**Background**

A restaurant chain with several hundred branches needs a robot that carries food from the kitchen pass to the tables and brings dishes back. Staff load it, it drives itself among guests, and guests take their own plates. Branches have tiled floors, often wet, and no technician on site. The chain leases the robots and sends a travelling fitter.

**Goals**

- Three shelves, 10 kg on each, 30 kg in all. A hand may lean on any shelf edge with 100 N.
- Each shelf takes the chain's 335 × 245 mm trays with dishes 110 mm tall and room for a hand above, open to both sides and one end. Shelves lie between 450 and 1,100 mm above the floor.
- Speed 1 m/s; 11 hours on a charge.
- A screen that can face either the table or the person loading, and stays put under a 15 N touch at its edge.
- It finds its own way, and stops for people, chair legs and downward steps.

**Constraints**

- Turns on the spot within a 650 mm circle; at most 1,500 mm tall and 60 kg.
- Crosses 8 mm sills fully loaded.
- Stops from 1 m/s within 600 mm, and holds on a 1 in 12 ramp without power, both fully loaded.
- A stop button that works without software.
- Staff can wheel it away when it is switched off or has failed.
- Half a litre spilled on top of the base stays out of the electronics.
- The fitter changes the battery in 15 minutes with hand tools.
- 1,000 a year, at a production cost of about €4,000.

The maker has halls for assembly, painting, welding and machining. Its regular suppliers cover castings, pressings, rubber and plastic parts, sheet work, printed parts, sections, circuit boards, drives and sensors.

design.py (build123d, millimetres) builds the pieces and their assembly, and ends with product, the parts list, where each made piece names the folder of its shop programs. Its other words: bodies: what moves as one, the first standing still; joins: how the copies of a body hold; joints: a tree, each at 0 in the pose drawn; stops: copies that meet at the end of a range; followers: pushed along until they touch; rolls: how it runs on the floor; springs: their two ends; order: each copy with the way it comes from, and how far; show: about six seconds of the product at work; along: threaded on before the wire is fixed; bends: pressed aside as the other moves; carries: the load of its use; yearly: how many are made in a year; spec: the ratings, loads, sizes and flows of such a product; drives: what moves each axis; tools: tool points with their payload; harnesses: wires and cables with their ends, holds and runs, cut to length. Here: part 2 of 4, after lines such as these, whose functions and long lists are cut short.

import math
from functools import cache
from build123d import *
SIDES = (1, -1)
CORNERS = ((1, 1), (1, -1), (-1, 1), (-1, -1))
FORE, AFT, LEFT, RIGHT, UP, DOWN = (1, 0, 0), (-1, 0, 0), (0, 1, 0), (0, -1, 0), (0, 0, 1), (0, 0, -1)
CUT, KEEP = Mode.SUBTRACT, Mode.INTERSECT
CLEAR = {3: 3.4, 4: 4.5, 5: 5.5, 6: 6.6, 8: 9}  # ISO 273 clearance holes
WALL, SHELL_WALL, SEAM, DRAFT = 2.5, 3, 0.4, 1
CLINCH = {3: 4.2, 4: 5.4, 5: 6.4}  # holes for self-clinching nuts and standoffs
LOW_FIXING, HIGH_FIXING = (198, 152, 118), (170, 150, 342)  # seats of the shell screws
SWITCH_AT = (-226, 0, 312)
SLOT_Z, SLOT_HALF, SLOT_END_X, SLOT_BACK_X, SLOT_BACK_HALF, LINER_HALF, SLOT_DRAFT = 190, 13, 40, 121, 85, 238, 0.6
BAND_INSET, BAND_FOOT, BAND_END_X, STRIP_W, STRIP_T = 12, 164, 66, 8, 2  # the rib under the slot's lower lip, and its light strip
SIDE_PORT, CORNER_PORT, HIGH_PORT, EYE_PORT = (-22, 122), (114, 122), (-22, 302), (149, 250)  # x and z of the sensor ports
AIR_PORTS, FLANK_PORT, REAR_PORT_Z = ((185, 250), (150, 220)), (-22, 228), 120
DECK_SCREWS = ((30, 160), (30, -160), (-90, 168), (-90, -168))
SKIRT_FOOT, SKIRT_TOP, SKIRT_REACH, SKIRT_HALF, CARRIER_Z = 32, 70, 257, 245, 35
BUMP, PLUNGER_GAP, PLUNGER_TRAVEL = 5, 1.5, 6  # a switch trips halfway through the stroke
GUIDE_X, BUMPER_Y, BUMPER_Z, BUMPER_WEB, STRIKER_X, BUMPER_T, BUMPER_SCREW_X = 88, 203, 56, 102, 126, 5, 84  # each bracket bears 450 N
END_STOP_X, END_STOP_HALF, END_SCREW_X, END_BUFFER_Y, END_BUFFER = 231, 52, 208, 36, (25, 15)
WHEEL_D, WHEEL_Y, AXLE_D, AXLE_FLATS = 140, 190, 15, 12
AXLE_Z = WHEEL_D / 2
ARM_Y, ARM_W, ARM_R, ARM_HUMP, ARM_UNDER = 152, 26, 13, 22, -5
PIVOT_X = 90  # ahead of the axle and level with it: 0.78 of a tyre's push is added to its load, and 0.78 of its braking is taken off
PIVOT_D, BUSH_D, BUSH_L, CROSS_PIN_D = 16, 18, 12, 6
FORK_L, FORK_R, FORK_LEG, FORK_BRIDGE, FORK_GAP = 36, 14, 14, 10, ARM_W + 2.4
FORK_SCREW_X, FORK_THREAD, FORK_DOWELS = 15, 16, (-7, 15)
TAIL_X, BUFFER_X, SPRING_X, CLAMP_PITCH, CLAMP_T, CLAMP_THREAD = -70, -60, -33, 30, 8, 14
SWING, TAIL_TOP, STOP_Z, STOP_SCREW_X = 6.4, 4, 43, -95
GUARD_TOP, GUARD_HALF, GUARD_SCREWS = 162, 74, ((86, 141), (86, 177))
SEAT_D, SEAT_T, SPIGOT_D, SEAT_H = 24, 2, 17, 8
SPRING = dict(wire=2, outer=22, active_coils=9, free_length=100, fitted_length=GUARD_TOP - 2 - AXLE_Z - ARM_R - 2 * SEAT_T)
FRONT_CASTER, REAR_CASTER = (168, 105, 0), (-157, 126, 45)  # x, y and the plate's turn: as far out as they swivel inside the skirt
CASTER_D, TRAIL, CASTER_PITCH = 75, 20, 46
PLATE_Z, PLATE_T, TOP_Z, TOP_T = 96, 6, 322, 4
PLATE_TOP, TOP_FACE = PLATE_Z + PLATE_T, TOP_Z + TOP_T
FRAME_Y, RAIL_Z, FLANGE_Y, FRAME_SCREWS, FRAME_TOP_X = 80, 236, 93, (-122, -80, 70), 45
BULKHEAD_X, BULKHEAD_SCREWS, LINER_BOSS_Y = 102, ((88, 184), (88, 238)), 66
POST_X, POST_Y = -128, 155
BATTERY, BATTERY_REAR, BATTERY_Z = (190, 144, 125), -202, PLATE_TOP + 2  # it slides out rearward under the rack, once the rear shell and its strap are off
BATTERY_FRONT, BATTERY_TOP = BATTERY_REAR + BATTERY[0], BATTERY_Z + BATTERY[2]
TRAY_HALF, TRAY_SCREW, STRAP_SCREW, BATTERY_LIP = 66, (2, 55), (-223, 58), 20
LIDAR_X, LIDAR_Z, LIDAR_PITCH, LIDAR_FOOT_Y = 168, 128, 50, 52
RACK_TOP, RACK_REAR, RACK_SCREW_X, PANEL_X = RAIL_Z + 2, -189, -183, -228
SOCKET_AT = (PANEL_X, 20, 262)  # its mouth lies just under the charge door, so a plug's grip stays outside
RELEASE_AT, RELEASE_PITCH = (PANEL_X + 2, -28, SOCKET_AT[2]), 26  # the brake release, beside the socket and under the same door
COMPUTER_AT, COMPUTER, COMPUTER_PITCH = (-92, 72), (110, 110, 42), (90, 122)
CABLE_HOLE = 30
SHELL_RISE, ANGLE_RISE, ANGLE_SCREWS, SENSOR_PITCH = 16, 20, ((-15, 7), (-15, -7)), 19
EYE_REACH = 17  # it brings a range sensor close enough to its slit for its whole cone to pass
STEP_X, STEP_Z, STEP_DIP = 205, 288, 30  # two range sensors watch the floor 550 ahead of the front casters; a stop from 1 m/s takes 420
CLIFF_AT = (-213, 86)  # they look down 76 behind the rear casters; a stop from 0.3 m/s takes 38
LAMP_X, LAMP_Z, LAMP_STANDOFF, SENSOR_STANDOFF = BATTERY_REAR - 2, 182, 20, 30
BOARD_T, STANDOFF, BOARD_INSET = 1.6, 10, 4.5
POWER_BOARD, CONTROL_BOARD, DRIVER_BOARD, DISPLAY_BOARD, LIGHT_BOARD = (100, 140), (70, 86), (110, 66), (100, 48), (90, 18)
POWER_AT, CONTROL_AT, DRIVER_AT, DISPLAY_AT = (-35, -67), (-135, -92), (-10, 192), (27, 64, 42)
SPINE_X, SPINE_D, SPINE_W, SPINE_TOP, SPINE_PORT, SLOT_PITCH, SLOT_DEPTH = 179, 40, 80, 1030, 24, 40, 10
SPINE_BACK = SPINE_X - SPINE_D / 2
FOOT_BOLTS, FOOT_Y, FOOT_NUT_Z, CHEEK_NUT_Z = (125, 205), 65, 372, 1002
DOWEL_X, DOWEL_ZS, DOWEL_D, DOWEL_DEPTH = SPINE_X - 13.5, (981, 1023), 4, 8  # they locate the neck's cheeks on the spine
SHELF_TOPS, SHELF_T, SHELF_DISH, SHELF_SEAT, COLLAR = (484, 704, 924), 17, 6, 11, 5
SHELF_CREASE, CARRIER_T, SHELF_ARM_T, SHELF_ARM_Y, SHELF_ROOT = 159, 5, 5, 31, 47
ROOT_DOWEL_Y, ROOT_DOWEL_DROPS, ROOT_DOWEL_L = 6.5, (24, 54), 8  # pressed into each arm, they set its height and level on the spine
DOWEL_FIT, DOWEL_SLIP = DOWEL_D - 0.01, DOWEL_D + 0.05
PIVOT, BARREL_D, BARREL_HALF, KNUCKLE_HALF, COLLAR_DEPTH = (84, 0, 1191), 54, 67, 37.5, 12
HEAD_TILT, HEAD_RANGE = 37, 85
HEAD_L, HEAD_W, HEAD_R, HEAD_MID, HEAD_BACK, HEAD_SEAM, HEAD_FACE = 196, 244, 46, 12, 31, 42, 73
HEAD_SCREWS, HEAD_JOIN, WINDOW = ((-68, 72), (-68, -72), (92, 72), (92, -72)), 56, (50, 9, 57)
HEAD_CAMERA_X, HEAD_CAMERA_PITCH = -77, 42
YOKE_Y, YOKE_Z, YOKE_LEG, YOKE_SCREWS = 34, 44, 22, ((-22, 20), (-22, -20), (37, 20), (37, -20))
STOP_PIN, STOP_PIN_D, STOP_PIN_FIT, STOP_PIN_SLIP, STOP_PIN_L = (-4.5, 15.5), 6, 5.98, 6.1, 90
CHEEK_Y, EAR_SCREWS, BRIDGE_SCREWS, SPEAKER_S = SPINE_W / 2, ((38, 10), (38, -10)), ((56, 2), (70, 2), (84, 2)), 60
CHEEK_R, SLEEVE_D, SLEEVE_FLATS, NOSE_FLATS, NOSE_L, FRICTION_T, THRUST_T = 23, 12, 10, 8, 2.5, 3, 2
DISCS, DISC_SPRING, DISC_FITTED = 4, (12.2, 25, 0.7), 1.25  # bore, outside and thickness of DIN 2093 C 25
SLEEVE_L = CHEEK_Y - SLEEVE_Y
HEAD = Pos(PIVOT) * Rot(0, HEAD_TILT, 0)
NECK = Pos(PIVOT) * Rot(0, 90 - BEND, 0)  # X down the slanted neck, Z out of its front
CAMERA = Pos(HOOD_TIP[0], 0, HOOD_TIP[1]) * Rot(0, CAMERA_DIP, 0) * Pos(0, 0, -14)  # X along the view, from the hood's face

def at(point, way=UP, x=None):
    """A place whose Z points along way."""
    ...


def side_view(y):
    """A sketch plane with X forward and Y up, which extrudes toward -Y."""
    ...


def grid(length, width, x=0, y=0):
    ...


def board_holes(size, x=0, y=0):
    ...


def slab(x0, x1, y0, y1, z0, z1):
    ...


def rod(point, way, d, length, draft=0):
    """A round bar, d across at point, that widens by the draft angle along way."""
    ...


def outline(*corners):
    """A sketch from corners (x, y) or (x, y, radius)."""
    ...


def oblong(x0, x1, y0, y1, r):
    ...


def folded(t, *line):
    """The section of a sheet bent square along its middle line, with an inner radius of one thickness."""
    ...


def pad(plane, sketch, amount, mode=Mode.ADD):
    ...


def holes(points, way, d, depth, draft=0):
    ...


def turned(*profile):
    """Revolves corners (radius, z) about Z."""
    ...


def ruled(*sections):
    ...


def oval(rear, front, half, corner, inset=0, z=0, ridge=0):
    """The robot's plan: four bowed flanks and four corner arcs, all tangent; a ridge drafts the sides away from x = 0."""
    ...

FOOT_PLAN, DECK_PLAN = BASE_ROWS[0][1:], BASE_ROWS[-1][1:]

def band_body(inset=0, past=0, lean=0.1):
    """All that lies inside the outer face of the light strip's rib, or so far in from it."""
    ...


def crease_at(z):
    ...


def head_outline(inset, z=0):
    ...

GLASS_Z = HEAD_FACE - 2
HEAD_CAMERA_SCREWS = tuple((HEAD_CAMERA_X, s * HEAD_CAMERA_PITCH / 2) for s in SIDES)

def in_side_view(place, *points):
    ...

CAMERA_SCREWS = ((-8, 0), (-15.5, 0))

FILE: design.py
def make_neck_cheek():
    foot, start = CHEEK_NUT_Z - SLOT_PITCH / 2 - 7.5, math.degrees(math.atan2(*STOP_PIN[::-1])) - HEAD_TILT
    with BuildPart() as cheek:
        with BuildSketch(Plane.XZ):
            add(outline((SPINE_BACK, foot, 3), (SPINE_X + 15, foot, 3), (SPINE_X + 15, 1012, 6), *in_side_view(CAMERA, (-3.2, -9, 2), (-3.2, 9, 2)),
                        (SPINE_X + 15, 1062, 10), (SPINE_X + 15, 1125, 50), *in_side_view(NECK, (0, 16), (0, -16)), (SPINE_X - 15, 1108, 26),
                        (SPINE_X - 15, SPINE_TOP + 15, 10), (SPINE_BACK, SPINE_TOP, 10)))
            with Locations((PIVOT[0], PIVOT[2])):
                Circle(CHEEK_R)
                RectangleRounded(NOSE_FLATS + 0.2, SLEEVE_FLATS + 0.2, 0.5, rotation=-HEAD_TILT, mode=CUT)  # keys the sleeve
            sketch_holes(DOWEL_SLIP, [(DOWEL_X, z) for z in DOWEL_ZS])
            SlotArc(Edge.make_circle(math.hypot(*STOP_PIN), Plane((PIVOT[0], PIVOT[2], 0)), start + 1, start + HEAD_RANGE - 1), STOP_PIN_D + 0.8, mode=CUT)
            with Locations(*[(SPINE_X, CHEEK_NUT_Z + s * SLOT_PITCH / 2) for s in SIDES]):
                Circle(CLEAR[6] / 2, mode=CUT)
            with Locations(*in_side_view(NECK, *BRIDGE_SCREWS), *in_side_view(CAMERA, *CAMERA_SCREWS)):
                Circle(CLEAR[3] / 2, mode=CUT)
            with Locations(*in_side_view(NECK, *EAR_SCREWS)):
                Circle(3 / 2, mode=CUT)
        extrude(amount=1.5, both=True)
    return cheek.part


BRIDGE_Z, BRIDGE_T, SPEAKER_PITCH = -11, 3, 46


def make_neck_bridge():
    y, z = CHEEK_Y - BRIDGE_T / 2, BRIDGE_Z + BRIDGE_T / 2
    with BuildPart() as bridge:
        pad(Plane.YZ.offset(50), folded(BRIDGE_T, (-y, 8), (-y, z), (y, z), (y, 8)), 40)
        holes([(s, -50, t) for s, t in BRIDGE_SCREWS], LEFT, 3, 100)
        holes([(SPEAKER_S, s * SPEAKER_PITCH / 2, BRIDGE_Z) for s in SIDES], UP, 3, BRIDGE_T)
    return bridge.part


SLEEVE_R, SLEEVE_END, SLEEVE_ROUND, SLEEVE_THREAD = SLEEVE_D / 2 - 0.04, SLEEVE_L + NOSE_L, 3.5, 13
SLEEVE_PROFILE = ((9, -3), (9, 0), (SLEEVE_R, 0), (SLEEVE_R, SLEEVE_END - 0.8), (SLEEVE_R - 0.8, SLEEVE_END))


def bushing(profile, bore):
    with BuildPart() as bush:
        turned((bore / 2, profile[0][1]), *profile, (bore / 2, profile[-1][1]))
    return bush.part


def make_hinge_sleeve():
    """Two long flats key the thrust washer; two more make the nose that keys it in the cheek, and its shoulder."""
    with BuildPart() as sleeve:
        add(bushing(SLEEVE_PROFILE, 4.2))
        holes([(0, 0, SLEEVE_END)], DOWN, 5, SLEEVE_THREAD)
        add([slab(-9, 9, s * SLEEVE_FLATS / 2, s * 9, SLEEVE_ROUND, SLEEVE_END) for s in SIDES], mode=CUT)
        add([slab(s * NOSE_FLATS / 2, s * 9, -9, 9, SLEEVE_L, SLEEVE_END) for s in SIDES], mode=CUT)
    return sleeve.part


def make_washer(bore, outside, t):
    return bushing(((outside / 2, 0), (outside / 2, t)), bore)


def make_friction_washer():
    return make_washer(SLEEVE_D + 0.3, YOKE_LEG, FRICTION_T)


def make_thrust_washer():
    with BuildPart() as washer:
        add(rod((0, 0, 0), UP, YOKE_LEG, THRUST_T))
        with BuildSketch():
            Circle(SLEEVE_D / 2 + 0.1)
            Rectangle(YOKE_LEG, SLEEVE_FLATS + 0.25, mode=KEEP)
        extrude(amount=THRUST_T, mode=CUT)
    return washer.part


# ---------------------------------------------------------------- running gear
ARM_TIP = PIVOT_X + ARM_R
ARM_OUTLINE = ((TAIL_X, ARM_UNDER), (35, ARM_UNDER, 20), (60, -ARM_R, 20), (ARM_TIP, -ARM_R, 12), (ARM_TIP, ARM_R, 12),
               (24, ARM_R, 7), (9, ARM_HUMP, 6), (-9, ARM_HUMP, 6), (-17, ARM_R, 6.5), (SPRING_X - 13, ARM_R), (SPRING_X - 20, TAIL_TOP, 7), (TAIL_X, TAIL_TOP))


def make_swing_arm():
    """The axle lies on the origin."""
    with BuildPart() as arm:
        pad(side_view(ARM_W / 2), outline(*ARM_OUTLINE), ARM_W)
        holes([(PIVOT_X, -ARM_W / 2, 0)], LEFT, BUSH_D, ARM_W)
        chamfer([edge for edge in arm.edges() if edge.is_closed], 0.4)
        add(slab(-AXLE_D / 2 - 0.1, AXLE_D / 2 + 0.1, -ARM_W, ARM_W, ARM_UNDER, AXLE_FLATS / 2), mode=CUT)
        for d, depth in ((5, ARM_HUMP - ARM_UNDER), (6, CLAMP_THREAD)):
            holes([(s * CLAMP_PITCH / 2, 0, ARM_UNDER) for s in SIDES], UP, d, depth)
        holes([(SPRING_X, 0, ARM_UNDER)], UP, 4, ARM_R - ARM_UNDER)
    return arm.part


def make_axle_clamp():
    with BuildPart() as clamp:
        with BuildSketch():
            RectangleRounded(CLAMP_PITCH + 20, ARM_W, 3)
            with GridLocations(CLAMP_PITCH, 1, 2, 1):
                Circle(CLEAR[6] / 2, mode=CUT)
        extrude(amount=CLAMP_T)
    return clamp.part


FORK_TOP, FORK_HALF, FORK_LEG_Y = PLATE_Z - AXLE_Z, FORK_GAP / 2 + FORK_LEG, (FORK_GAP + FORK_LEG) / 2
JOURNAL_R = PIVOT_D / 2 - 0.025
PIN_PROFILE = ((JOURNAL_R, -FORK_HALF), (JOURNAL_R, FORK_HALF - 1), (JOURNAL_R - 1, FORK_HALF))


def make_pivot_pin():
    with BuildPart() as pin:
        add(bushing(PIN_PROFILE, 0))
        holes([(0, -PIVOT_D, FORK_LEG_Y)], LEFT, CROSS_PIN_D, 2 * PIVOT_D)
    return pin.part


def fork_section():
    """Two legs and the bridge that lies against the base plate."""
    side = ((FORK_HALF, FORK_TOP, 1), (FORK_HALF, -FORK_R, 1), (FORK_GAP / 2, -FORK_R, 1), (FORK_GAP / 2, FORK_TOP - FORK_BRIDGE, 1))
    return outline(*side, *((-y, z, r) for y, z, r in reversed(side)))


def make_pivot_fork():
    """The pin's axis lies on the origin. Two dowels in the bridge set the wheel straight."""
    with BuildPart() as fork:
        pad(Plane.YZ.offset(-FORK_R), fork_section(), FORK_L)
        holes([(0, -FORK_HALF, 0)], LEFT, PIVOT_D, 2 * FORK_HALF)
        chamfer([edge for edge in fork.faces().sort_by(Axis.Y)[0].edges() if edge.is_closed], 0.5)
        for d, depth in ((5, FORK_THREAD + 5), (6, FORK_THREAD)):
            holes([(FORK_SCREW_X, s * FORK_LEG_Y, FORK_TOP) for s in SIDES], DOWN, d, depth)
        holes([(x, 0, FORK_TOP) for x in FORK_DOWELS], DOWN, DOWEL_FIT, FORK_BRIDGE)
        holes([(0, FORK_LEG_Y, FORK_TOP)], DOWN, CROSS_PIN_D, FORK_TOP + FORK_R)
    return fork.part


SEAT_PROFILE = ((SEAT_D / 2, 0), (SEAT_D / 2, SEAT_T), (SPIGOT_D / 2, SEAT_T), (SPIGOT_D / 2, SEAT_H - 1), (SPIGOT_D / 2 - 1, SEAT_H))
GUIDE_PROFILE = ((9, -2), (9, 0), (4, 0), (4, SHELL_WALL), (3.7, SHELL_WALL + 0.3))


def make_spring_seat():
    return bushing(SEAT_PROFILE, CLEAR[4])


def make_guide_bush():
    return bushing(GUIDE_PROFILE, 4.3)


def make_spring(spring=SPRING):
    return make_washer(spring["outer"] - 2 * spring["wire"], spring["outer"], spring["fitted_length"])


def make_travel_stop():
    t, web = 3, TAIL_X - 7.5
    with BuildPart() as stop:
        pad(side_view(14), folded(t, (STOP_SCREW_X - 9, PLATE_Z - t / 2), (web, PLATE_Z - t / 2), (web, STOP_Z - t / 2), (BUFFER_X + 7, STOP_Z - t / 2)), 28)
        holes([(STOP_SCREW_X, s * 6.5, PLATE_Z) for s in SIDES], DOWN, CLEAR[5], t)
    return stop.part


GUARD_TAB_Y = 226


def make_wheel_guard(side=1):
    t, x, z = 2, GUARD_HALF - 1, GUARD_TOP - 1
    with BuildPart() as guard:
        pad(side_view(186), folded(t, (-x - 20, PLATE_TOP + 1), (-x, PLATE_TOP + 1), (-x, z), (x, z), (x, PLATE_TOP + 1), (x + 20, PLATE_TOP + 1)), 54)
        pad(Plane.XY.offset(z - 1), oblong(-66, 66, 170, 218, 8), t)
        pad(Plane.YZ.offset(SIDE_PORT[0] - 14), folded(t, (210, z), (GUARD_TAB_Y - 1, z), (GUARD_TAB_Y - 1, SIDE_PORT[1] - 7)), 28)  # carries a sensor
        holes([(SIDE_PORT[0] + s * SENSOR_PITCH / 2, GUARD_TAB_Y, SIDE_PORT[1]) for s in SIDES], RIGHT, 2, t)
        holes([(s * a, b, PLATE_TOP) for a, b in GUARD_SCREWS for s in SIDES], UP, CLEAR[4], t)
        holes([(SPRING_X, ARM_Y, GUARD_TOP)], DOWN, CLINCH[4], t)
        if side < 0:
            mirror(about=Plane.XZ, mode=Mode.REPLACE)
    return guard.part


BUMPER_FOOT, SWITCH_HOLE = CARRIER_Z + SHELL_WALL + 0.3, 8.3


def make_bumper_bracket():
    t, x, end = BUMPER_T, BUMPER_WEB - BUMPER_T / 2, GUIDE_X - 12
    with BuildPart() as bracket:
        pad(side_view(13), folded(t, (end, PLATE_Z - t / 2), (x, PLATE_Z - t / 2), (x, BUMPER_FOOT + t / 2), (end, BUMPER_FOOT + t / 2)), 26)
        holes([(BUMPER_SCREW_X, s * 6, PLATE_Z) for s in SIDES], DOWN, 5, t)
        holes([(GUIDE_X, 0, BUMPER_FOOT)], UP, 4, t)
        holes([(BUMPER_WEB, 0, BUMPER_Z)], AFT, SWITCH_HOLE, t)
    return bracket.part


END_SCREWS = [(END_SCREW_X, k * END_BUFFER_Y) for k in (-1, 0, 1)]


def make_bumper_stop():
    t, x = BUMPER_T, END_STOP_X - BUMPER_T / 2
    with BuildPart() as stop:
        pad(side_view(END_STOP_HALF), folded(t, (END_SCREW_X - 13, PLATE_Z - t / 2), (x, PLATE_Z - t / 2), (x, BUMPER_Z - 13)), 2 * END_STOP_HALF)
        holes([(a, b, PLATE_Z) for a, b in END_SCREWS], DOWN, CLEAR[6], t)
        holes([(END_STOP_X, s * END_BUFFER_Y, BUMPER_Z) for s in SIDES], AFT, 6, t)
    return stop.part


# ---------------------------------------------------------------- frame
def standing(x, y, z, heading):
    return Pos(x, y, z) * Rot(0, 0, heading)


def hanging(x, y, z, heading):
    return standing(x, y, z, heading) * Rot(180, 0, 0)


SHELL_ANGLES = [standing(a * x, b * y, z - SHELL_RISE, 90 - 90 * a) for x, y, z in (LOW_FIXING, HIGH_FIXING) for a, b in CORNERS]
CORNER_ANGLES = [standing(CORNER_PORT[0], s * 210, PLATE_TOP, s * 90) for s in SIDES]
HIGH_ANGLES = [hanging(HIGH_PORT[0], s * 200, TOP_Z, s * 90) for s in SIDES]
EYE_ANGLES, EYE_RISE = [hanging(135, s * 180, TOP_Z, s * 60) for s in SIDES], TOP_Z - EYE_PORT[1]
STEP_ANGLES = [Pos(STEP_X, 0, STEP_Z) * Rot(0, STEP_DIP, 0) * at((0, s * (FRAME_Y + 2), 0), (0, s, 0)) for s in SIDES]
CASTER_PLATES = [standing(x, s * y, 0, turn) for x, y, turn in (FRONT_CASTER, REAR_CASTER) for s in SIDES]
SWITCH_ANGLE, SWITCH_DROP = hanging(SWITCH_AT[0], 0, TOP_FACE + 2, 180), TOP_FACE + 2 - SWITCH_AT[2]


def angle_feet(angles):
    return [tuple((angle * Pos(x, y)).position)[:2] for angle in angles for x, y in ANGLE_SCREWS]


def angle_bracket(width, height, reach=0):
    """A foot on z = 0 with two holes, and an upright whose outer face is x = 0, or is cranked out to x = reach."""
    crank = ((-1, height - 30), (reach - 1, height - 30)) if reach else ()
    pad(side_view(width / 2), folded(2, (-23, 1), (-1, 1), *crank, (reach - 1, height)), width)
    holes([(x, y, 0) for x, y in ANGLE_SCREWS], UP, CLEAR[4], 2)


def make_shell_bracket():
    with BuildPart() as bracket:
        angle_bracket(27, SHELL_RISE + 6)
        holes([(0, 0, SHELL_RISE)], AFT, CLINCH[4], 2)
    return bracket.part


def make_sensor_bracket(rise=ANGLE_RISE, reach=0):
    with BuildPart() as bracket:
        angle_bracket(28, rise + 5, reach)
        holes([(reach, s * SENSOR_PITCH / 2, rise) for s in SIDES], AFT, 2, 2)
    return bracket.part


def make_switch_bracket():
    with BuildPart() as bracket:
        angle_bracket(32, SWITCH_DROP + 12)
        add(slab(-2, 0, -9.6, 9.6, SWITCH_DROP - 6.45, SWITCH_DROP + 6.45), mode=CUT)  # 19.2 x 12.9 rocker cut-out
    return bracket.part


def sketch_holes(d, points):
    with Locations(*points):
        Circle(d / 2, mode=CUT)


def both(points):
    return [(x, s * y) for s in SIDES for x, y in points]


def caster_holes():
    return [tuple((plate * Pos(p)).position)[:2] for plate in CASTER_PLATES for p in grid(CASTER_PITCH, CASTER_PITCH)]


CLIFF_HOLES = both([(CLIFF_AT[0] + s * SENSOR_PITCH / 2, CLIFF_AT[1]) for s in SIDES])
LIDAR_FEET, TRAY_HOLES, STRAP_HOLES = grid(40, 2 * LIDAR_FOOT_Y, LIDAR_X), both([TRAY_SCREW]), both([STRAP_SCREW])
GUARD_HOLES = both([(s * x, y) for x, y in GUARD_SCREWS for s in SIDES])
END_HOLES = [(s * x, y) for s in SIDES for x, y in END_SCREWS]
BUMPER_HOLES = [(a * BUMPER_SCREW_X, b * BUMPER_Y + s * 6) for a, b in CORNERS for s in SIDES]
FORK_HOLES, FORK_DOWEL_HOLES = both([(PIVOT_X + FORK_SCREW_X, ARM_Y + s * FORK_LEG_Y) for s in SIDES]), both([(PIVOT_X + x, ARM_Y) for x in FORK_DOWELS])
STOP_HOLES = both([(STOP_SCREW_X, ARM_Y + s * 6.5) for s in SIDES])
FRAME_HOLES, FOOT_HOLES, POSTS = both([(x, FLANGE_Y) for x in FRAME_SCREWS]), both([(x, FOOT_Y) for x in FOOT_BOLTS]), both([(POST_X, POST_Y)])


def make_base_plate():
    notch = ((-96, 260), (-96, 217, 3), (-71, 217), (-71, 165, 3), (-52, 165), (-52, 135, 4), (-30, 135, 4), (-30, 106, 8), (28, 106, 8), (28, 165), (75, 165, 3),
             (75, 217), (96, 217, 3), (96, 260))  # for a wheel, its spring and its leads
    with BuildPart() as plate:
        with BuildSketch():
            add(Face(oval(*FOOT_PLAN, 10)))
            for s in SIDES:
                add(outline(*((c[0], s * c[1], *c[2:]) for c in notch)), mode=CUT)
            sketch_holes(6, caster_holes() + END_HOLES)
            sketch_holes(5, FRAME_HOLES + TRAY_HOLES + STRAP_HOLES + STOP_HOLES)
            sketch_holes(4, GUARD_HOLES + LIDAR_FEET + angle_feet(SHELL_ANGLES[:4] + CORNER_ANGLES))
            sketch_holes(3, CLIFF_HOLES)
            sketch_holes(CLEAR[6], FORK_HOLES)
            sketch_holes(DOWEL_SLIP, FORK_DOWEL_HOLES)
            sketch_holes(CLEAR[5], POSTS + BUMPER_HOLES)
            sketch_holes(9, both([CLIFF_AT]))
        extrude(amount=PLATE_T)
    return plate.part


def make_top_plate():
    with BuildPart() as plate:
        with BuildSketch():
            add(Face(oval(-221, 228, 204, 138)))
            with Locations((SPINE_X, 0)):
                Circle(CABLE_HOLE / 2, mode=CUT)  # cable way into the spine
            with Locations((-75, 0)):
                RectangleRounded(100, 200, 25, mode=CUT)  # the fan draws its air through it
            sketch_holes(CLEAR[8], FOOT_HOLES + both([(SPINE_X, SPINE_PORT)]))
            sketch_holes(CLEAR[5], POSTS)
            sketch_holes(CLEAR[4], both([(FRAME_TOP_X, FOOT_Y)]))
            sketch_holes(4.8, DECK_SCREWS)
            sketch_holes(4, angle_feet(SHELL_ANGLES[4:] + HIGH_ANGLES + EYE_ANGLES + [SWITCH_ANGLE]))
        extrude(amount=TOP_T)
    return plate.part


def make_side_frame(side=1):
    """Low at the rear, where it is a rail for the rack; in front it reaches over the lidar slot and carries the column."""
    t, y, rear, step, notch, nose, rail_end = 2, FRAME_Y + 1, -192, 25, 110, 216, 18
    foot, rail, top = PLATE_TOP + 6, RAIL_Z - 6, TOP_Z - 6
    with BuildPart() as frame:
        pad(side_view(FRAME_Y + t), outline((rear, foot), (notch, foot, 3), (notch, 240, 10), (nose, 296, 5), (nose, top), (step, top), (step, RACK_TOP + 0.3),
                                            (step + 8, RACK_TOP + 0.3), (step + 8, RAIL_Z), (step, RAIL_Z), (step, rail), (rear, rail)), t)
        pad(Plane.YZ.offset(rear), folded(t, (y, foot + 4), (y, PLATE_TOP + 1), (FLANGE_Y + 9, PLATE_TOP + 1)), notch - 12 - rear)
        pad(Plane.YZ.offset(rear), folded(t, (y, rail - 4), (y, RAIL_Z - 1), (FLANGE_Y + 9, RAIL_Z - 1)), rail_end - rear)
        pad(Plane.YZ.offset(step + 5), folded(t, (y, top - 4), (y, TOP_Z - 1), (FOOT_Y - 13, TOP_Z - 1)), nose - step - 5)
        holes([(x, FLANGE_Y, PLATE_TOP) for x in FRAME_SCREWS], UP, CLEAR[5], t)
        add([slab(x - 7, x + 7, FRAME_Y - 1, FLANGE_Y + 10, rail, RAIL_Z) for x in FRAME_SCREWS[:2]], mode=CUT)  # for the screwdriver
        holes([(RACK_SCREW_X, FLANGE_Y, RAIL_Z), (FRAME_TOP_X, FOOT_Y, TOP_Z)], DOWN, CLINCH[4], t)
        holes([(x, FOOT_Y, TOP_Z) for x in FOOT_BOLTS], DOWN, CLEAR[8], t)
        holes([(x, FRAME_Y, z) for x, z in BULKHEAD_SCREWS], LEFT, CLEAR[4], t)
        holes([(x, FRAME_Y, z) for x, z in board_holes(DRIVER_BOARD, *DRIVER_AT)], LEFT, CLINCH[3], t)
        holes([(STEP_ANGLES[0] * Pos(p)).position for p in ANGLE_SCREWS], RIGHT, CLINCH[4], t)
        if side < 0:
            mirror(about=Plane.XZ, mode=Mode.REPLACE)
    return frame.part


def make_front_frame():
    t, x, y = 2, BULKHEAD_X - 1, FRAME_Y - 1
    with BuildPart() as frame:
        pad(Plane.XY.offset(174), folded(t, (x - 21, -y), (x, -y), (x, y), (x - 21, y)), 74)
        holes([(a, -FRAME_Y, z) for a, z in BULKHEAD_SCREWS], LEFT, CLINCH[4], 2 * FRAME_Y)
        holes([(BULKHEAD_X, s * LINER_BOSS_Y, SLOT_Z) for s in SIDES], AFT, CLEAR[3], t)
    return frame.part


def make_battery_tray():
    """Open at the rear; the pack slides in between its sides and under the lip of its front wall."""
    t, x, y, floor, top = 2, BATTERY_FRONT + 1, BATTERY[1] / 2 + 2, BATTERY_Z - 1, BATTERY_TOP + 2
    with BuildPart() as tray:
        pad(Plane.XY.offset(PLATE_TOP), oblong(STRAP_SCREW[0] - 8, TRAY_SCREW[0] + 10, -TRAY_HALF, TRAY_HALF, 4), t)
        pad(Plane.XY.offset(PLATE_TOP), oblong(x - 7, x + 40, -44, 44, 1), t, CUT)
        pad(side_view(40), folded(t, (x - 12, floor), (x, floor), (x, top), (x - BATTERY_LIP, top)), 80)
        pad(Plane.YZ.offset(BATTERY_REAR + 15), folded(t, (-y, floor + 30), (-y, floor), (y, floor), (y, floor + 30)), 150)
        holes([(a, b, PLATE_TOP) for a, b in TRAY_HOLES + STRAP_HOLES], UP, CLEAR[5], t)
    return tray.part


def make_battery_strap():
    """It shuts the tray, presses the pack home through its pad, and carries the rear lamp and the rear range sensor."""
    t, x, foot, top = 2, LAMP_X - 1, BATTERY_Z + 1, BATTERY_TOP + 2
    with BuildPart() as strap:
        pad(side_view(48), folded(t, (STRAP_SCREW[0], foot), (x, foot), (x, top), (x + BATTERY_LIP, top)), 96)
        pad(Plane.XY.offset(BATTERY_Z), oblong(STRAP_SCREW[0] - 8, STRAP_SCREW[0] + 9, -TRAY_HALF, TRAY_HALF, 4), t)
        holes([(a, b, BATTERY_Z) for a, b in STRAP_HOLES], UP, CLEAR[5], t)
        holes([(LAMP_X, y, LAMP_Z) for y, _ in board_holes(LIGHT_BOARD)], AFT, CLINCH[3], t)
        holes([(LAMP_X, s * SENSOR_PITCH / 2, REAR_PORT_Z) for s in SIDES], AFT, CLINCH[3], t)
    return strap.part


def make_battery_pad():
    with BuildPart() as foam:
        pad(Plane.XY, oblong(-30, 30, -45, 45, 3), 3)
    return foam.part


def make_lidar_bracket():
    t, y, foot = 2, LIDAR_FOOT_Y - 14, PLATE_TOP + 1
    with BuildPart() as bracket:
        pad(Plane.YZ.offset(LIDAR_X - 31), folded(t, (-y - 21, foot), (-y, foot), (-y, LIDAR_Z - 1), (y, LIDAR_Z - 1), (y, foot), (y + 21, foot)), 62)
        holes([(a, b, PLATE_TOP) for a, b in LIDAR_FEET], UP, CLEAR[4], t)
        holes([(a, b, LIDAR_Z) for a, b in grid(LIDAR_PITCH, LIDAR_PITCH, LIDAR_X)], DOWN, CLEAR[3], t)
    return bracket.part


RACK_STANDOFFS = board_holes(POWER_BOARD, *POWER_AT) + board_holes(CONTROL_BOARD, *CONTROL_AT)
SOCKET_HOLES, RELEASE_HOLES = grid(20, 20, *SOCKET_AT[1:]), [(PANEL_X, RELEASE_AT[1], RELEASE_AT[2] + s * RELEASE_PITCH / 2) for s in SIDES]


def make_rack():
    """The electronics' tray; a tongue at its rear is bent up as the service panel, which shuts off the bay behind the charge door."""
    t = 2
    with BuildPart() as rack:
        pad(Plane.XY.offset(RAIL_Z), oblong(RACK_REAR, 32, -140, 140, 6), t)
        pad(side_view(45), folded(t, (RACK_REAR + 6, RAIL_Z + 1), (PANEL_X + 1, RAIL_Z + 1), (PANEL_X + 1, RAIL_Z + 52)), 90)
        holes([(RACK_SCREW_X, s * FLANGE_Y, RAIL_Z) for s in SIDES], UP, CLEAR[4], t)
        holes([(x, y, RAIL_Z) for x, y in RACK_STANDOFFS], UP, CLINCH[3], t)
        holes([(x, y, RAIL_Z) for x, y in grid(*COMPUTER_PITCH, *COMPUTER_AT)], UP, CLINCH[4], t)
        holes([SOCKET_AT], FORE, 17.5, t)
        holes([(PANEL_X, y, z) for y, z in SOCKET_HOLES], FORE, CLINCH[3], t)
        holes(RELEASE_HOLES, FORE, CLEAR[3], t)
        pad(Plane.YZ.offset(PANEL_X), Pos(RELEASE_AT[1:]) * oblong(-3.2, 3.2, -6, 6, 1), t, CUT)  # for the brake release's slider
    return rack.part


def post_section():
    """20 x 20 with four 6 mm slots."""
    with BuildSketch() as section:
        RectangleRounded(20, 20, 1.5)
        with PolarLocations(0, 4):
            add(outline((11, -3.1), (8.2, -3.1), (8.2, -5.8, 0.5), (7, -5.8, 0.5), (4, -2.8, 0.5), (4, 2.8, 0.5), (7, 5.8, 0.5), (8.2, 5.8, 0.5), (8.2, 3.1), (11, 3.1)), mode=CUT)
        Circle(4.2 / 2, mode=CUT)
    return section.face()


def make_post():
    with BuildPart() as post:
        pad(Plane.XY.offset(PLATE_TOP), post_section(), TOP_Z - PLATE_TOP)
        holes([(0, 0, PLATE_TOP), (0, 0, TOP_Z - 15)], UP, 5, 15)
    return post.part


def spine_section():
    """40 x 80 with four 8 mm slots, two screw ports and a duct for the loom."""
    slot = outline((1, -4.1), (-3, -4.1), (-3, -7, 0.5), (-SLOT_DEPTH, -7, 0.5), (-SLOT_DEPTH, 7, 0.5), (-3, 7, 0.5), (-3, 4.1), (1, 4.1))
    duct = ((17, 10, 2), (8, 10, 2), (8, 18, 2))
    with BuildSketch() as section:
        RectangleRounded(SPINE_D, SPINE_W, 2)
        for s in SIDES:
            add(standing(-SPINE_D / 2, s * SLOT_PITCH / 2, 0, 180) * slot, mode=CUT)
            add(standing(0, s * SPINE_W / 2, 0, s * 90) * slot, mode=CUT)
            add(oblong(11, 17, s * 13, s * 37, 2), mode=CUT)
        add(outline(*[(a * x, b * y, r) for a, b in ((1, 1), (-1, 1), (-1, -1), (1, -1)) for x, y, r in duct[::a * b]]), mode=CUT)
        sketch_holes(6.8, both([(0, SPINE_PORT)]))
    return section.face()


ROOT_DOWELS = [(s * ROOT_DOWEL_Y, top - drop) for s in SIDES for top in SHELF_TOPS for drop in ROOT_DOWEL_DROPS]


def make_spine():
    with BuildPart() as spine:
        pad(Plane.XY.offset(TOP_FACE), spine_section(), SPINE_TOP - TOP_FACE)
        holes([(0, s * SPINE_PORT, TOP_FACE) for s in SIDES], UP, 8, 24)
        for s in SIDES:
            holes([(DOWEL_X - SPINE_X, s * SPINE_W / 2, z) for z in DOWEL_ZS], (0, -s, 0), DOWEL_D, DOWEL_DEPTH + 1)
        holes([(-SPINE_D / 2, y, z) for y, z in ROOT_DOWELS], FORE, DOWEL_SLIP, 5)
    return spine.part


def make_column_foot(side=1):
    t, y, rear, front = 4, SPINE_W / 2, FOOT_BOLTS[0] - 12, FOOT_BOLTS[1] + 12
    with BuildPart() as foot:
        pad(Plane.YZ.offset(rear), folded(t, (y + t / 2, TOP_FACE + 20), (y + t / 2, TOP_FACE + t / 2), (FOOT_Y + 13, TOP_FACE + t / 2)), front - rear)
        pad(side_view(y + t), oblong(SPINE_X - 18, SPINE_X + 32, TOP_FACE + 10, FOOT_NUT_Z + 31, 6), t)
        holes([(x, FOOT_Y, TOP_FACE) for x in FOOT_BOLTS], UP, CLEAR[8], t)
        holes([(SPINE_X, y, FOOT_NUT_Z + s * SLOT_PITCH / 2) for s in SIDES], LEFT, CLEAR[6], t)
        if side < 0:
            mirror(about=Plane.XZ, mode=Mode.REPLACE)
    return foot.part


def make_board(size):
    with BuildPart() as board:
        with BuildSketch():
            Rectangle(*size)
            sketch_holes(3.2, board_holes(size))
        extrude(amount=BOARD_T)
    return board.part


# ---------------------------------------------------------------- bought parts
@cache
def make_screw(name):
    """A standard screw by its name; its head stands on z = 0."""
    kind, size = name.split()
    d, length = map(float, size.lstrip("M").split("x"))
    across, high = {"ISO4762": ({2: 3.8, 3: 5.5, 4: 7, 5: 8.5, 6: 10, 8: 13}.get(d), d), "ISO7380": (min(1.9 * d, 10.5), 0.55 * d), "TAPPING": (1.9 * d, 0.83 * d)}[kind]
    crown = {"ISO4762": (0.45, 0.9), "ISO7380": (0.3, 0.25), "TAPPING": (0.33, 0.55)}[kind]
    tip = (0.3, 0.8 * d) if kind == "TAPPING" else (0.38 * d, 0.12 * d)
    with BuildPart() as screw:
        turned((0, -length), (tip[0], -length), (d / 2, tip[1] - length), (d / 2, 0), (across / 2, 0), (across / 2, crown[1] * high), (crown[0] * across, high), (0, high))
        with BuildSketch(Plane.XY.offset(high)):
            RegularPolygon(0.4 * d, 6)
        extrude(amount=-0.55 * high, mode=CUT)
    return screw.part


def make_nut(d, flats, high, collar=0):
    with BuildPart() as nut:
        with BuildSketch():
            RegularPolygon(flats / 2, 6, major_radius=False)
        extrude(amount=high)
        if collar:
            add(rod((0, 0, high), UP, flats - 1.5, collar))
        holes([(0, 0, 0)], UP, d, high + collar)
    return nut.part


def make_clinch_nut(d, across, high):
    return bushing(((CLINCH[d] / 2, -0.9), (CLINCH[d] / 2, 0), (across / 2, 0), (across / 2, high)), d)


def make_cable_bush():
    """Its two barbed fingers reach up into the spine's duct."""
    r, catch = CABLE_HOLE / 2 - 0.1, TOP_T + 0.2
    with BuildPart() as bush:
        add(bushing(((r + 2, -1.5), (r + 2, 0), (r, 0), (r, catch), (r + 0.6, catch), (r - 0.4, catch + 2.5)), CABLE_HOLE - 2.4))
        for s in SIDES:
            add([slab(s * 4, s * 20, -20, 20, TOP_T - 0.2, 10), slab(s * 4, s * 5, -20, 20, 0, TOP_T)], mode=CUT)
    return bush.part


def make_plain(d, length):
    with BuildPart() as pin:
        turned((0, 0), (d / 2 - 0.3, 0), (d / 2, 0.3), (d / 2, length - 0.3), (d / 2 - 0.3, length), (0, length))
    return pin.part


def make_spring_pin():
    with BuildPart() as pin:
        add(make_plain(CROSS_PIN_D, 2 * FORK_R))
        holes([(0, 0, 0)], UP, 3.6, 2 * FORK_R)
        add(slab(0, CROSS_PIN_D, -0.2, 0.2, 0, 2 * FORK_R), mode=CUT)
    return pin.part

def make_disc_spring():
    """As fitted; its inner edge stands on z = 0."""
    bore, outside, t = DISC_SPRING
    with BuildPart() as disc:
        turned((bore / 2, 0), (bore / 2 + 0.5, 0), (outside / 2, DISC_FITTED - t), (outside / 2, DISC_FITTED), (outside / 2 - 0.5, DISC_FITTED), (bore / 2, t))
    return disc.part


AXLE_END = ARM_Y - ARM_W / 2 - 2 - WHEEL_Y


def make_motor_stator():
    """The fixed axle with its wound core; Z runs outward."""
    with BuildPart() as stator:
        turned((0, AXLE_END), (AXLE_D / 2, AXLE_END), (AXLE_D / 2, -11), (11, -11), (11, -2), (36, -2), (36, -11), (52, -11), (52, 11), (36, 11), (36, 2), (11, 2),
               (11, 11), (AXLE_D / 2, 11), (AXLE_D / 2, 19.5), (0, 19.5))
        with PolarLocations(47, 24):
            Box(14, 3, 22, mode=CUT)
        add([slab(-9, 9, s * AXLE_FLATS / 2, s * 9, AXLE_END, AXLE_END + ARM_W + 2) for s in SIDES], mode=CUT)
    return stator.part


def make_brake_magnet():
    """Coil, springs and armature, on the stator; it is drawn lifted 0.2 off its disc."""
    with BuildPart() as magnet:
        turned((11, 2), (35, 2), (35, 14), (21, 14), (21, 10), (11, 10))
    return magnet.part


def make_motor_rotor():
    with BuildPart() as rotor:
        turned((16, -22), (59, -22, 1), (59, 22, 1), (0, 22), (0, 20), (16, 20), (16, 11), (20, 11), (20, 18), (55.5, 18), (55.5, -18), (20, -18), (20, -11), (16, -11))
        with PolarLocations(54.5, 20):
            Box(3.5, 13, 22)  # magnets
    return rotor.part


def make_tyre():
    with BuildPart() as tyre:
        turned((59, -21), (WHEEL_D / 2, -21, 8), (WHEEL_D / 2, 21, 8), (59, 21))
    return tyre.part


def make_caster_plate():
    with BuildPart() as plate:
        pad(Plane.XY.offset(PLATE_Z - 2.5), oblong(-30, 30, -30, 30, 5), 2.5)
        holes([(x, y, PLATE_Z) for x, y in grid(CASTER_PITCH, CASTER_PITCH)], DOWN, CLEAR[6], 2.5)
        turned((0, 79), (11, 79), (11, 82), (6, 82), (6, 88), (22, 88), (22, PLATE_Z - 2), (0, PLATE_Z - 2))
    return plate.part


def make_caster_fork():
    axle = CASTER_D / 2
    with BuildPart() as fork:
        turned((6.05, 82.05), (23, 82.05), (23, 88, 2), (6.05, 88))
        for y in (16, -13.5):
            pad(side_view(y), outline((15, 84), (-16, 84), (-TRAIL - 10, axle - 10, 8), (-TRAIL + 6, axle - 10, 8)), 2.5)
        add(rod((-TRAIL, -17, axle), LEFT, 8, 34))
    return fork.part


def make_caster_wheel():
    with BuildPart() as wheel:
        turned((4.05, -13.3), (10, -13.3), (12, -6), (26, -6), (28, -12), (CASTER_D / 2, -12, 6), (CASTER_D / 2, 12, 6), (28, 12), (26, 6), (12, 6), (10, 13.3), (4.05, 13.3))
    return wheel.part


BATTERY_SOCKET = (BATTERY_REAR - 7, -59, BATTERY_TOP - 6)  # its plug is pulled through the hatch


def make_battery():
    with BuildPart() as battery:
        with Locations((BATTERY_REAR + BATTERY[0] / 2, 0, BATTERY_Z + BATTERY[2] / 2)):
            Box(*BATTERY)
        fillet(battery.edges(), 4)
        x, y, z = BATTERY_SOCKET
        add(slab(x - 6, BATTERY_REAR, y - 9, y + 9, z - 25, z))
    return battery.part


def make_lidar():
    with BuildPart() as lidar:
        pad(Plane.XY, oblong(-31, 31, -31, 31, 6), 42)
        turned((0, 42), (27, 42), (27, 52), (25, 54), (24, 72, 3), (0, 72))
        holes([(x, y, 0) for x, y in grid(LIDAR_PITCH, LIDAR_PITCH)], UP, 3, 8)
    return lidar.part


COMPUTER_PORTS = {"power": (-38, 13), "lidar": (-14, 13), "head": (-38, 31), "camera": (-14, 31)}
SERIAL_PORT = (-26, -COMPUTER[1] / 2 - 1, 28)


def make_computer():
    length, width, high = COMPUTER
    with BuildPart() as computer:
        pad(Plane.XY, oblong(-length / 2, length / 2, -width / 2, width / 2, 4), high)
        pad(Plane.XY, oblong(-52, 52, -width / 2 - 11, width / 2 + 11, 3), 2)
        holes([(x, y, 0) for x, y in grid(*COMPUTER_PITCH)], UP, CLEAR[4], 2)
        add([slab(-length, length, y - 2, y + 2, high - 5, high) for y in (-47, -40, -33, -17.5, -10.5, -3.5, 3.5, 10.5, 17.5, 33, 40, 47)], mode=CUT)
        holes([(x, y, high) for x, y in grid(50, 50)], DOWN, 3, 8)
        add([slab(length / 2, length / 2 + 1, y - 8, y + 8, z - 4, z + 4) for y, z in COMPUTER_PORTS.values()])
        x, y, z = SERIAL_PORT
        add(slab(x - 4, x + 4, y, y + 1, z - 3, z + 3))
        add(slab(-length / 2, -length / 2 + 14, 2, 16, 14, 26), mode=CUT)  # RJ45 service port
    return computer.part


def make_fan():
    with BuildPart() as fan:
        pad(Plane.XY, oblong(-30, 30, -30, 30, 4), 15)
        holes([(0, 0, 0)], UP, 56, 15)
        add(rod((0, 0, 1), UP, 24, 14))
        with Locations((0, 0, 14)), PolarLocations(20, 8):
            Box(18, 3, 2)
        holes([(x, y, 0) for x, y in grid(50, 50)], UP, CLEAR[3], 15)
    return fan.part


def make_range_sensor(screw=2):
    """Its back is x = 0, and its socket looks up."""
    with BuildPart() as sensor:
        pad(Plane.YZ, oblong(-14, 14, -6, 6, 2), 7)
        holes([(0, s * SENSOR_PITCH / 2, 0) for s in SIDES], FORE, screw + 0.4, 7)
        holes([(7, 0, 0)], AFT, 6, 1)
    return sensor.part


def make_bumper_switch():
    """Z points at the skirt; z = 0 is the outer face of its bracket."""
    with BuildPart() as switch:
        add(slab(-6, 6, -6, 6, -16 - BUMPER_T, -BUMPER_T))
        add(rod((0, 0, -BUMPER_T), UP, 8, BUMPER_T + 8))
        holes([(0, 0, -8)], UP, 4.1, 16)
        holes([(0, 0, -8 - PLUNGER_TRAVEL)], UP, 6.2, 2 + PLUNGER_TRAVEL)
    return switch.part


def make_plunger():
    with BuildPart() as plunger:
        turned((0, -8), (3, -8), (3, -6), (2, -6), (2, STRIKER_X - BUMPER_WEB - PLUNGER_GAP, 1.5), (0, STRIKER_X - BUMPER_WEB - PLUNGER_GAP))
    return plunger.part


def make_end_buffer():
    d, high = END_BUFFER
    with BuildPart() as buffer:
        turned((0, -10), (3, -10), (3, 0), (d / 2, 0), (d / 2, high, 1), (0, high))
    return buffer.part


def make_release_switch():
    """z = 0 is the back of the panel; the slider stands at drive."""
    with BuildPart() as switch:
        pad(Plane.XY.offset(-2), oblong(-6, 6, -RELEASE_PITCH / 2 - 4, RELEASE_PITCH / 2 + 4, 3), 2)
        add([slab(-6, 6, -9.5, 9.5, -11, -2), slab(-2.5, 2.5, 0.3, 5.3, 0, 7)])
        with Locations((0, 0, -13)), GridLocations(6, 6, 2, 3):
            Box(2.4, 0.6, 4)
        holes([(0, s * RELEASE_PITCH / 2, 0) for s in SIDES], DOWN, 3, 2)
    return switch.part


def make_light_strip():
    """As it lies on its rib; its lamps shine up into the lip."""
    with BuildPart() as strip:
        add(band_body(-STRIP_T) & slab(BAND_END_X + 1, 300, -300, 300, BAND_FOOT + 0.5, BAND_FOOT + 0.5 + STRIP_W))
        add(band_body(), mode=CUT)
    return strip.part


def make_main_switch():
    with BuildPart() as switch:
        add([slab(-10.5, 10.5, -7.5, 7.5, 0, 2), slab(-9.5, 9.5, -6.35, 6.35, -11, 0), *(slab(s * 3.1, s * 3.9, -2.4, 2.4, -17, -11) for s in SIDES)])
        pad(side_view(5), outline((-8, 2), (8, 2), (8, 5), (-8, 3)), 10)
    return switch.part


def make_charge_socket():
    with BuildPart() as socket:
        pad(Plane.XY, oblong(-13.5, 13.5, -13.5, 13.5, 3), 2)
        add(rod((0, 0, -14), UP, 17, 24))
        holes([(0, 0, 2)], UP, 13, 8)
        add([rod((s * 2.5, 0, 2), UP, 2, 6) for s in SIDES])
        holes([(x, y, 0) for x, y in grid(20, 20)], UP, 3.2, 2)
    return socket.part


STOP_SOCKET, SPEAKER_SOCKET, HEAD_CAMERA_SOCKET = (8, 0, -16.5), (14, 0, 5), (HEAD_CAMERA_X + 5, 0, WINDOW[2])


def make_stop_button():
    with BuildPart() as button:
        turned((0, -19), (8, -19), (8, 0), (11, 0), (11, 6), (17.5, 6), (17.5, 13, 3), (8, 15), (0, 15.3))
    return button.part


def make_camera():
    with BuildPart() as camera:
        pad(side_view(CHEEK_Y), oblong(-19, -3.2, -9, 9, 2), 2 * CHEEK_Y)
        holes([(-3.2, y, 0) for y in (-25, -8, 8, 25)], AFT, 7, 0.8)
        for s in SIDES:
            holes([(x, s * CHEEK_Y, z) for x, z in CAMERA_SCREWS], (0, -s, 0), 3, 7)
    return camera.part


def make_head_camera():
    """In the head's frame; it looks out through the window in the rim."""
    x, _, z = HEAD_CAMERA_SOCKET
    with BuildPart() as camera:
        pad(Plane.YZ.offset(x - 10), oblong(-16, 16, z - 5, z + 5, 1), 10)
        pad(Plane.XY.offset(HEAD_JOIN - 2), oblong(x - 9, x - 1, -HEAD_CAMERA_PITCH / 2 - 4, HEAD_CAMERA_PITCH / 2 + 4, 3), 2)
        holes([(x - 10, 0, z)], FORE, 6, 0.8)
        holes([(a, b, HEAD_JOIN) for a, b in HEAD_CAMERA_SCREWS], DOWN, 3.2, 2)
    return camera.part


def make_speaker():
    with BuildPart() as speaker:
        pad(Plane.XY, oblong(-14, 14, -19, 19, 8), 11)
        pad(Plane.XY, oblong(-5, 5, -27, 27, 3), 3)
        pad(Plane.XY.offset(10), oblong(-11, 11, -16, 16, 7), 1, CUT)
        holes([(0, s * SPEAKER_PITCH / 2, 0) for s in SIDES], UP, 3.2, 3)
    return speaker.part


SCREEN_SOCKET = (-25, 10, GLASS_Z - 8.5)


def make_screen():
    with BuildPart() as screen:
        pad(Plane.XY.offset(GLASS_Z), head_outline(3.3), HEAD_FACE - GLASS_Z)
        add(slab(HEAD_MID - 65, HEAD_MID + 65, -106, 106, GLASS_Z - 6, GLASS_Z))
        x, y, z = SCREEN_SOCKET
        add(slab(x - 5, x + 5, y - 6, y, z - 2.5, z + 2.5))
    return screen.part


def make_slot_nut(pitch=SLOT_PITCH):
    """Its sprung ball presses on the slot's floor, so it stays at the height at which it is set."""
    with BuildPart() as nut:
        add(slab(-pitch / 2 - 8, pitch / 2 + 8, -6.5, 6.5, -5, 0))
        with Locations((0, 0, -4.5)):
            Sphere(2.5)
        holes([(s * pitch / 2, 0, 0) for s in SIDES], DOWN, 6, 5)
    return nut.part


def make_tie_mount():
    with BuildPart() as mount:
        pad(Plane.XY, oblong(-7, 7, -7, 7, 1.5), 1.2)
        add(slab(-4, 4, -2.5, 2.5, 1, 4))
        add(slab(-2, 2, -3, 3, 1.2, 2.8), mode=CUT)
    return mount.part


def make_serving_board():
    with BuildPart() as board:
        pad(Plane.XY, oblong(-150, 150, -100, 100, 70), 28)
        pad(Plane.XY.offset(20), oblong(-138, 138, -88, 88, 58), 8, CUT)
    return board.part


def make_serving_tray():
    with BuildPart() as tray:
        add(ruled(*(Pos(0, 0, z) * oblong(-150 - g, 150 + g, -105 - g, 105 + g, 30 + g) for g, z in ((0, 0), (16, 14), (17, 18)))))
        add(ruled(*(Pos(0, 0, z) * oblong(-150 - g, 150 + g, -105 - g, 105 + g, 30 + g) for g, z in ((-1, 3), (14, 19)))), mode=CUT)
    return tray.part


def make_bowl():
    with BuildPart() as bowl:
        turned((0, 0), (28, 0, 12), (45, 42), (42, 42), (26, 4, 10), (0, 4))
    return bowl.part


# ---------------------------------------------------------------- where each copy stands
def on_plane(points, z, way=UP):
    return [at((x, y, z), way) for x, y in points]


def on_each(parents, *offsets):
    return [parent * offset for parent in parents for offset in offsets]


def foot_screws(angles):
    return on_each(angles, *(Pos(x, y, 2) for x, y in ANGLE_SCREWS))


def from_both_sides(place, points, y):
    return [place * at((a, s * y, b), (0, s, 0)) for s in SIDES for a, b in points]


def on_board(boards, size, z):
    return on_each(boards, *(Pos(x, y, z) for x, y in board_holes(size)))


HERE = [Location()]
WHEELS = [at((0, s * WHEEL_Y, AXLE_Z), (0, s, 0)) for s in SIDES]
ARMS = [Pos(0, s * ARM_Y, AXLE_Z) for s in SIDES]
FORKS, END_STOPS = on_each(ARMS, Pos(PIVOT_X, 0)), [Rot(0, 0, turn) for turn in (0, 180)]
CASTERS = [Pos(plate.position) for plate in CASTER_PLATES]
BUMPERS = [at((a * BUMPER_WEB, b * BUMPER_Y, BUMPER_Z), (a, 0, 0)) for a, b in CORNERS]
GUIDES = [Pos(a * GUIDE_X, b * BUMPER_Y, CARRIER_Z) for a, b in CORNERS]
SHELVES = [Pos(round(crease_at(top + COLLAR) - SHELF_CREASE, 1), 0, top) for top in SHELF_TOPS]
HINGES = from_both_sides(HEAD, [(0, 0)], 0)
BARRELS = from_both_sides(NECK, [(0, 0)], 0)
DRIVERS = [at((DRIVER_AT[0], s * (FRAME_Y + STANDOFF), DRIVER_AT[1]), (0, s, 0), (-s, 0, 0)) for s in SIDES]
LIGHTS = [at((LAMP_X - LAMP_STANDOFF, 0, LAMP_Z), AFT, RIGHT)]
REAR_SENSOR = standing(LAMP_X - SENSOR_STANDOFF, 0, REAR_PORT_Z, 180)
COMPUTER_PLACE = Pos(*COMPUTER_AT, RACK_TOP)
SENSORS = (on_each(CORNER_ANGLES + HIGH_ANGLES, Pos(0, 0, ANGLE_RISE)) + on_each(EYE_ANGLES, Pos(EYE_REACH, 0, EYE_RISE) * Rot(180, 0, 0))
           + [standing(SIDE_PORT[0], s * GUARD_TAB_Y, SIDE_PORT[1], s * 90) for s in SIDES] + on_each(STEP_ANGLES, Pos(0, 0, ANGLE_RISE)))
CLIFFS = [at((CLIFF_AT[0], s * CLIFF_AT[1], PLATE_TOP + 7), (0, s, 0), DOWN) for s in SIDES]
HANDS = (("left", 1), ("right", -1))
STRIP_FEED = (239, -52, BAND_FOOT + 0.5)

# Cable tie mounts: the copy that each is stuck to, and its place; the bundle runs along its X.
TIES = {
    **{f"{hand} {name}": tie for hand, s in HANDS for name, tie in {
        "motor": ("Base plate-1", Pos(-62, s * 117, PLATE_TOP)),
        "nose": ("Top plate-1", hanging(155, s * 125, TOP_Z, 0)),
        "cliff": (f"Side frame {hand}-1", at((-180, s * (FRAME_Y + 2), 165), (0, s, 0), UP)),
        "guard rear": (f"Wheel guard {hand}-1", Pos(-55, s * 180, GUARD_TOP)),
        "guard front": (f"Wheel guard {hand}-1", Pos(40, s * 180, GUARD_TOP)),
        "rear bumper": (f"Wheel guard {hand}-1", standing(-55, s * 206, GUARD_TOP, -s * 30)),
        "front bumper": (f"Wheel guard {hand}-1", standing(55, s * 206, GUARD_TOP, s * 30)),
        "post": (f"Post-{1 if s > 0 else 2}", at((POST_X, s * (POST_Y + 10), 200), (0, s, 0), (1, 0, -1))),
        "rack": ("Rack-1", standing(-180, s * 124, RACK_TOP, s * 90)),
        "eye": ("Top plate-1", hanging(70, s * 172, TOP_Z, 0))}.items()},
    "rack middle": ("Rack-1", standing(-162, -15, RACK_TOP, 90)),
    "rack charge": ("Rack-1", Pos(-125, -8, RACK_TOP)),
    "rack release": ("Rack-1", Pos(-125, -30, RACK_TOP)),
    "rack light": ("Rack-1", Pos(-180, -76, RACK_TOP)),
    "rack front": ("Rack-1", standing(20, 40, RACK_TOP, 90)),
    "rack drive": ("Rack-1", standing(20, 122, RACK_TOP, 90)),
    "frame lidar": ("Side frame left-1", at((55, FRAME_Y, 258), RIGHT)),
    "frame light": ("Side frame right-1", at((55, -FRAME_Y, 258), LEFT)),
    "top supply": ("Top plate-1", hanging(-16, -46, TOP_Z, 0)),
    "top battery": ("Top plate-1", hanging(-150, -50, TOP_Z, 0)),
    "top switch": ("Top plate-1", hanging(-150, -10, TOP_Z, 0)),
    "top column": ("Top plate-1", hanging(105, -10, TOP_Z, 0)),
    "top camera": ("Top plate-1", hanging(105, 12, TOP_Z, 0)),
    "front light": ("Front frame-1", at((BULKHEAD_X, STRIP_FEED[1], 222), FORE, UP)),
    "liner": ("Slot liner-1", Pos(SLOT_BACK_X + SLOT_HALF, STRIP_FEED[1], SLOT_Z) * Rot(0, SLOT_DRAFT, 0) * hanging(55, 0, -SLOT_HALF - SHELL_WALL, 0)),
    "strap": ("Battery strap-1", at((LAMP_X - 2, -25, 160), AFT, UP)),
    "front lidar": ("Front frame-1", at((BULKHEAD_X, 54, 222), FORE, UP)),
    "cheek camera": ("Neck cheek-1", at((SPINE_X - 5, CHEEK_Y, 1075), RIGHT, UP)),
    "cheek column": ("Neck cheek-2", at((SPINE_X - 8, -CHEEK_Y, 1122), LEFT, (-1, 0, 1))),
    "cheek stop": ("Neck cheek-2", NECK * at((72, -CHEEK_Y - 3, -8.5), RIGHT)),
    "bridge": ("Neck bridge-1", NECK * Pos(68, 0, BRIDGE_Z + BRIDGE_T)),
    "yoke": ("Head yoke-1", HEAD * Pos(33, 0, YOKE_Z + 3)),
}

# M4 clinch nuts, by the copy that they are pressed into
SHEET_NUTS = {
    **{f"Shell bracket-{k}": [angle * at((-2, 0, SHELL_RISE), AFT)] for k, angle in enumerate(SHELL_ANGLES, 1)},
    **{f"Wheel guard {hand}-1": [Pos(SPRING_X, s * ARM_Y, GUARD_TOP)] for hand, s in HANDS},
    **{f"Side frame {hand}-1": [at((RACK_SCREW_X, s * FLANGE_Y, RAIL_Z - 2), DOWN), at((FRAME_TOP_X, s * FOOT_Y, TOP_Z - 2), DOWN)]
       + on_each([angle], *on_plane(ANGLE_SCREWS, -2, DOWN)) for (hand, s), angle in zip(HANDS, STEP_ANGLES)},
    "Front frame-1": from_both_sides(Location(), BULKHEAD_SCREWS, 2 - FRAME_Y),
    "Rack-1": on_plane(grid(*COMPUTER_PITCH, *COMPUTER_AT), RAIL_Z, DOWN),
}
NUT_OWNERS = [owner for owner, places in SHEET_NUTS.items() for _ in places]

PLACES = {
    "Sheet nut": sum(SHEET_NUTS.values(), []), "Socket nut": [at((PANEL_X + 2, y, z), FORE) for y, z in SOCKET_HOLES], "Cable bush": [Pos(SPINE_X, 0, TOP_Z)],
    "Base plate": [Pos(0, 0, PLATE_Z)], "Top plate": [Pos(0, 0, TOP_Z)], "Post": [Pos(p) for p in POSTS], "Spine": [Pos(SPINE_X, 0)],
    "Caster plate": CASTER_PLATES, "Caster fork": CASTERS, "Caster wheel": on_each(CASTERS, at((-TRAIL, 0, CASTER_D / 2), LEFT)),
    "Motor stator": WHEELS, "Motor rotor": WHEELS, "Tyre": WHEELS, "Motor encoder": on_each(WHEELS, Pos(0, 0, -6)),
    "Brake magnet": WHEELS, "Brake disc": on_each(WHEELS, Pos(0, 0, 14.2)),
    "Hub bearing inner": on_each(WHEELS, Pos(0, 0, -20), Pos(0, 0, 11)), "Hub bearing outer": on_each(WHEELS, Pos(0, 0, -20), Pos(0, 0, 11)),
    "Swing arm": ARMS, "Axle clamp": on_each(ARMS, Pos(0, 0, -AXLE_FLATS / 2 - CLAMP_T)), "Cross pin": on_each(FORKS, Pos(0, FORK_LEG_Y, -FORK_R)),
    "Pivot fork": FORKS, "Pivot pin": on_each(FORKS, at((0, 0, 0), LEFT)), "Fork dowel": on_plane(FORK_DOWEL_HOLES, PLATE_Z - 7),
    "Arm bush": on_each(FORKS, *(at((0, s * ARM_W / 2, 0), (0, s, 0)) for s in SIDES)),
    "Spring seat": on_each(ARMS, Pos(SPRING_X, 0, ARM_R)) + on_plane(both([(SPRING_X, ARM_Y)]), GUARD_TOP - 2, DOWN),
    "Wheel spring": on_each(ARMS, Pos(SPRING_X, 0, ARM_R + SEAT_T)), "Travel stop": [Pos(0, s * ARM_Y) for s in SIDES],
    "Buffer": on_plane(both([(BUFFER_X, ARM_Y)]), PLATE_Z, DOWN) + on_plane(both([(BUFFER_X, ARM_Y)]), STOP_Z),
    "Bumper bracket": [standing(0, b * BUMPER_Y, 0, 90 - 90 * a) for a, b in CORNERS], "Guide bush": GUIDES,
    "Bumper stop": END_STOPS, "Bumper buffer": on_each(END_STOPS, *(at((END_STOP_X, s * END_BUFFER_Y, BUMPER_Z), FORE) for s in SIDES)),
    "Bumper switch": BUMPERS, "Bumper plunger": BUMPERS, "Bumper nut": BUMPERS, "Bumper spring": BUMPERS,
    "Battery pad": [at((LAMP_X, 0, BATTERY_Z + BATTERY[2] / 2), FORE)], "Lidar": [Pos(LIDAR_X, 0, LIDAR_Z)],
    "Shell bracket": SHELL_ANGLES, "Sensor bracket": CORNER_ANGLES + HIGH_ANGLES + STEP_ANGLES, "Long sensor bracket": EYE_ANGLES,
    "Switch bracket": [SWITCH_ANGLE], "Range sensor": SENSORS, "Cliff sensor": CLIFFS, "Rear sensor": [REAR_SENSOR], "Release switch": [at(RELEASE_AT, AFT)],
    "Main switch": [at(SWITCH_AT, AFT)], "Charge socket": [at(SOCKET_AT, AFT)], "Computer": [COMPUTER_PLACE], "Fan": [COMPUTER_PLACE * Pos(0, 0, COMPUTER[2])],
    "Power board": [Pos(*POWER_AT, RAIL_Z + STANDOFF)], "Control board": [Pos(*CONTROL_AT, RAIL_Z + STANDOFF)], "Driver board": DRIVERS,
    "Light board": LIGHTS, "Display board": [HEAD * Pos(DISPLAY_AT)],
    "Rack standoff": on_plane(RACK_STANDOFFS, RAIL_Z), "Driver standoff": on_board(DRIVERS, DRIVER_BOARD, -STANDOFF),
    "Lamp standoff": on_board(LIGHTS, LIGHT_BOARD, -LAMP_STANDOFF), "Sensor standoff": [at((LAMP_X, s * SENSOR_PITCH / 2, REAR_PORT_Z), AFT) for s in SIDES],
    "Foot nut": on_plane(FOOT_HOLES, TOP_Z - 2, DOWN), "Tie mount": [place for _, place in TIES.values()],
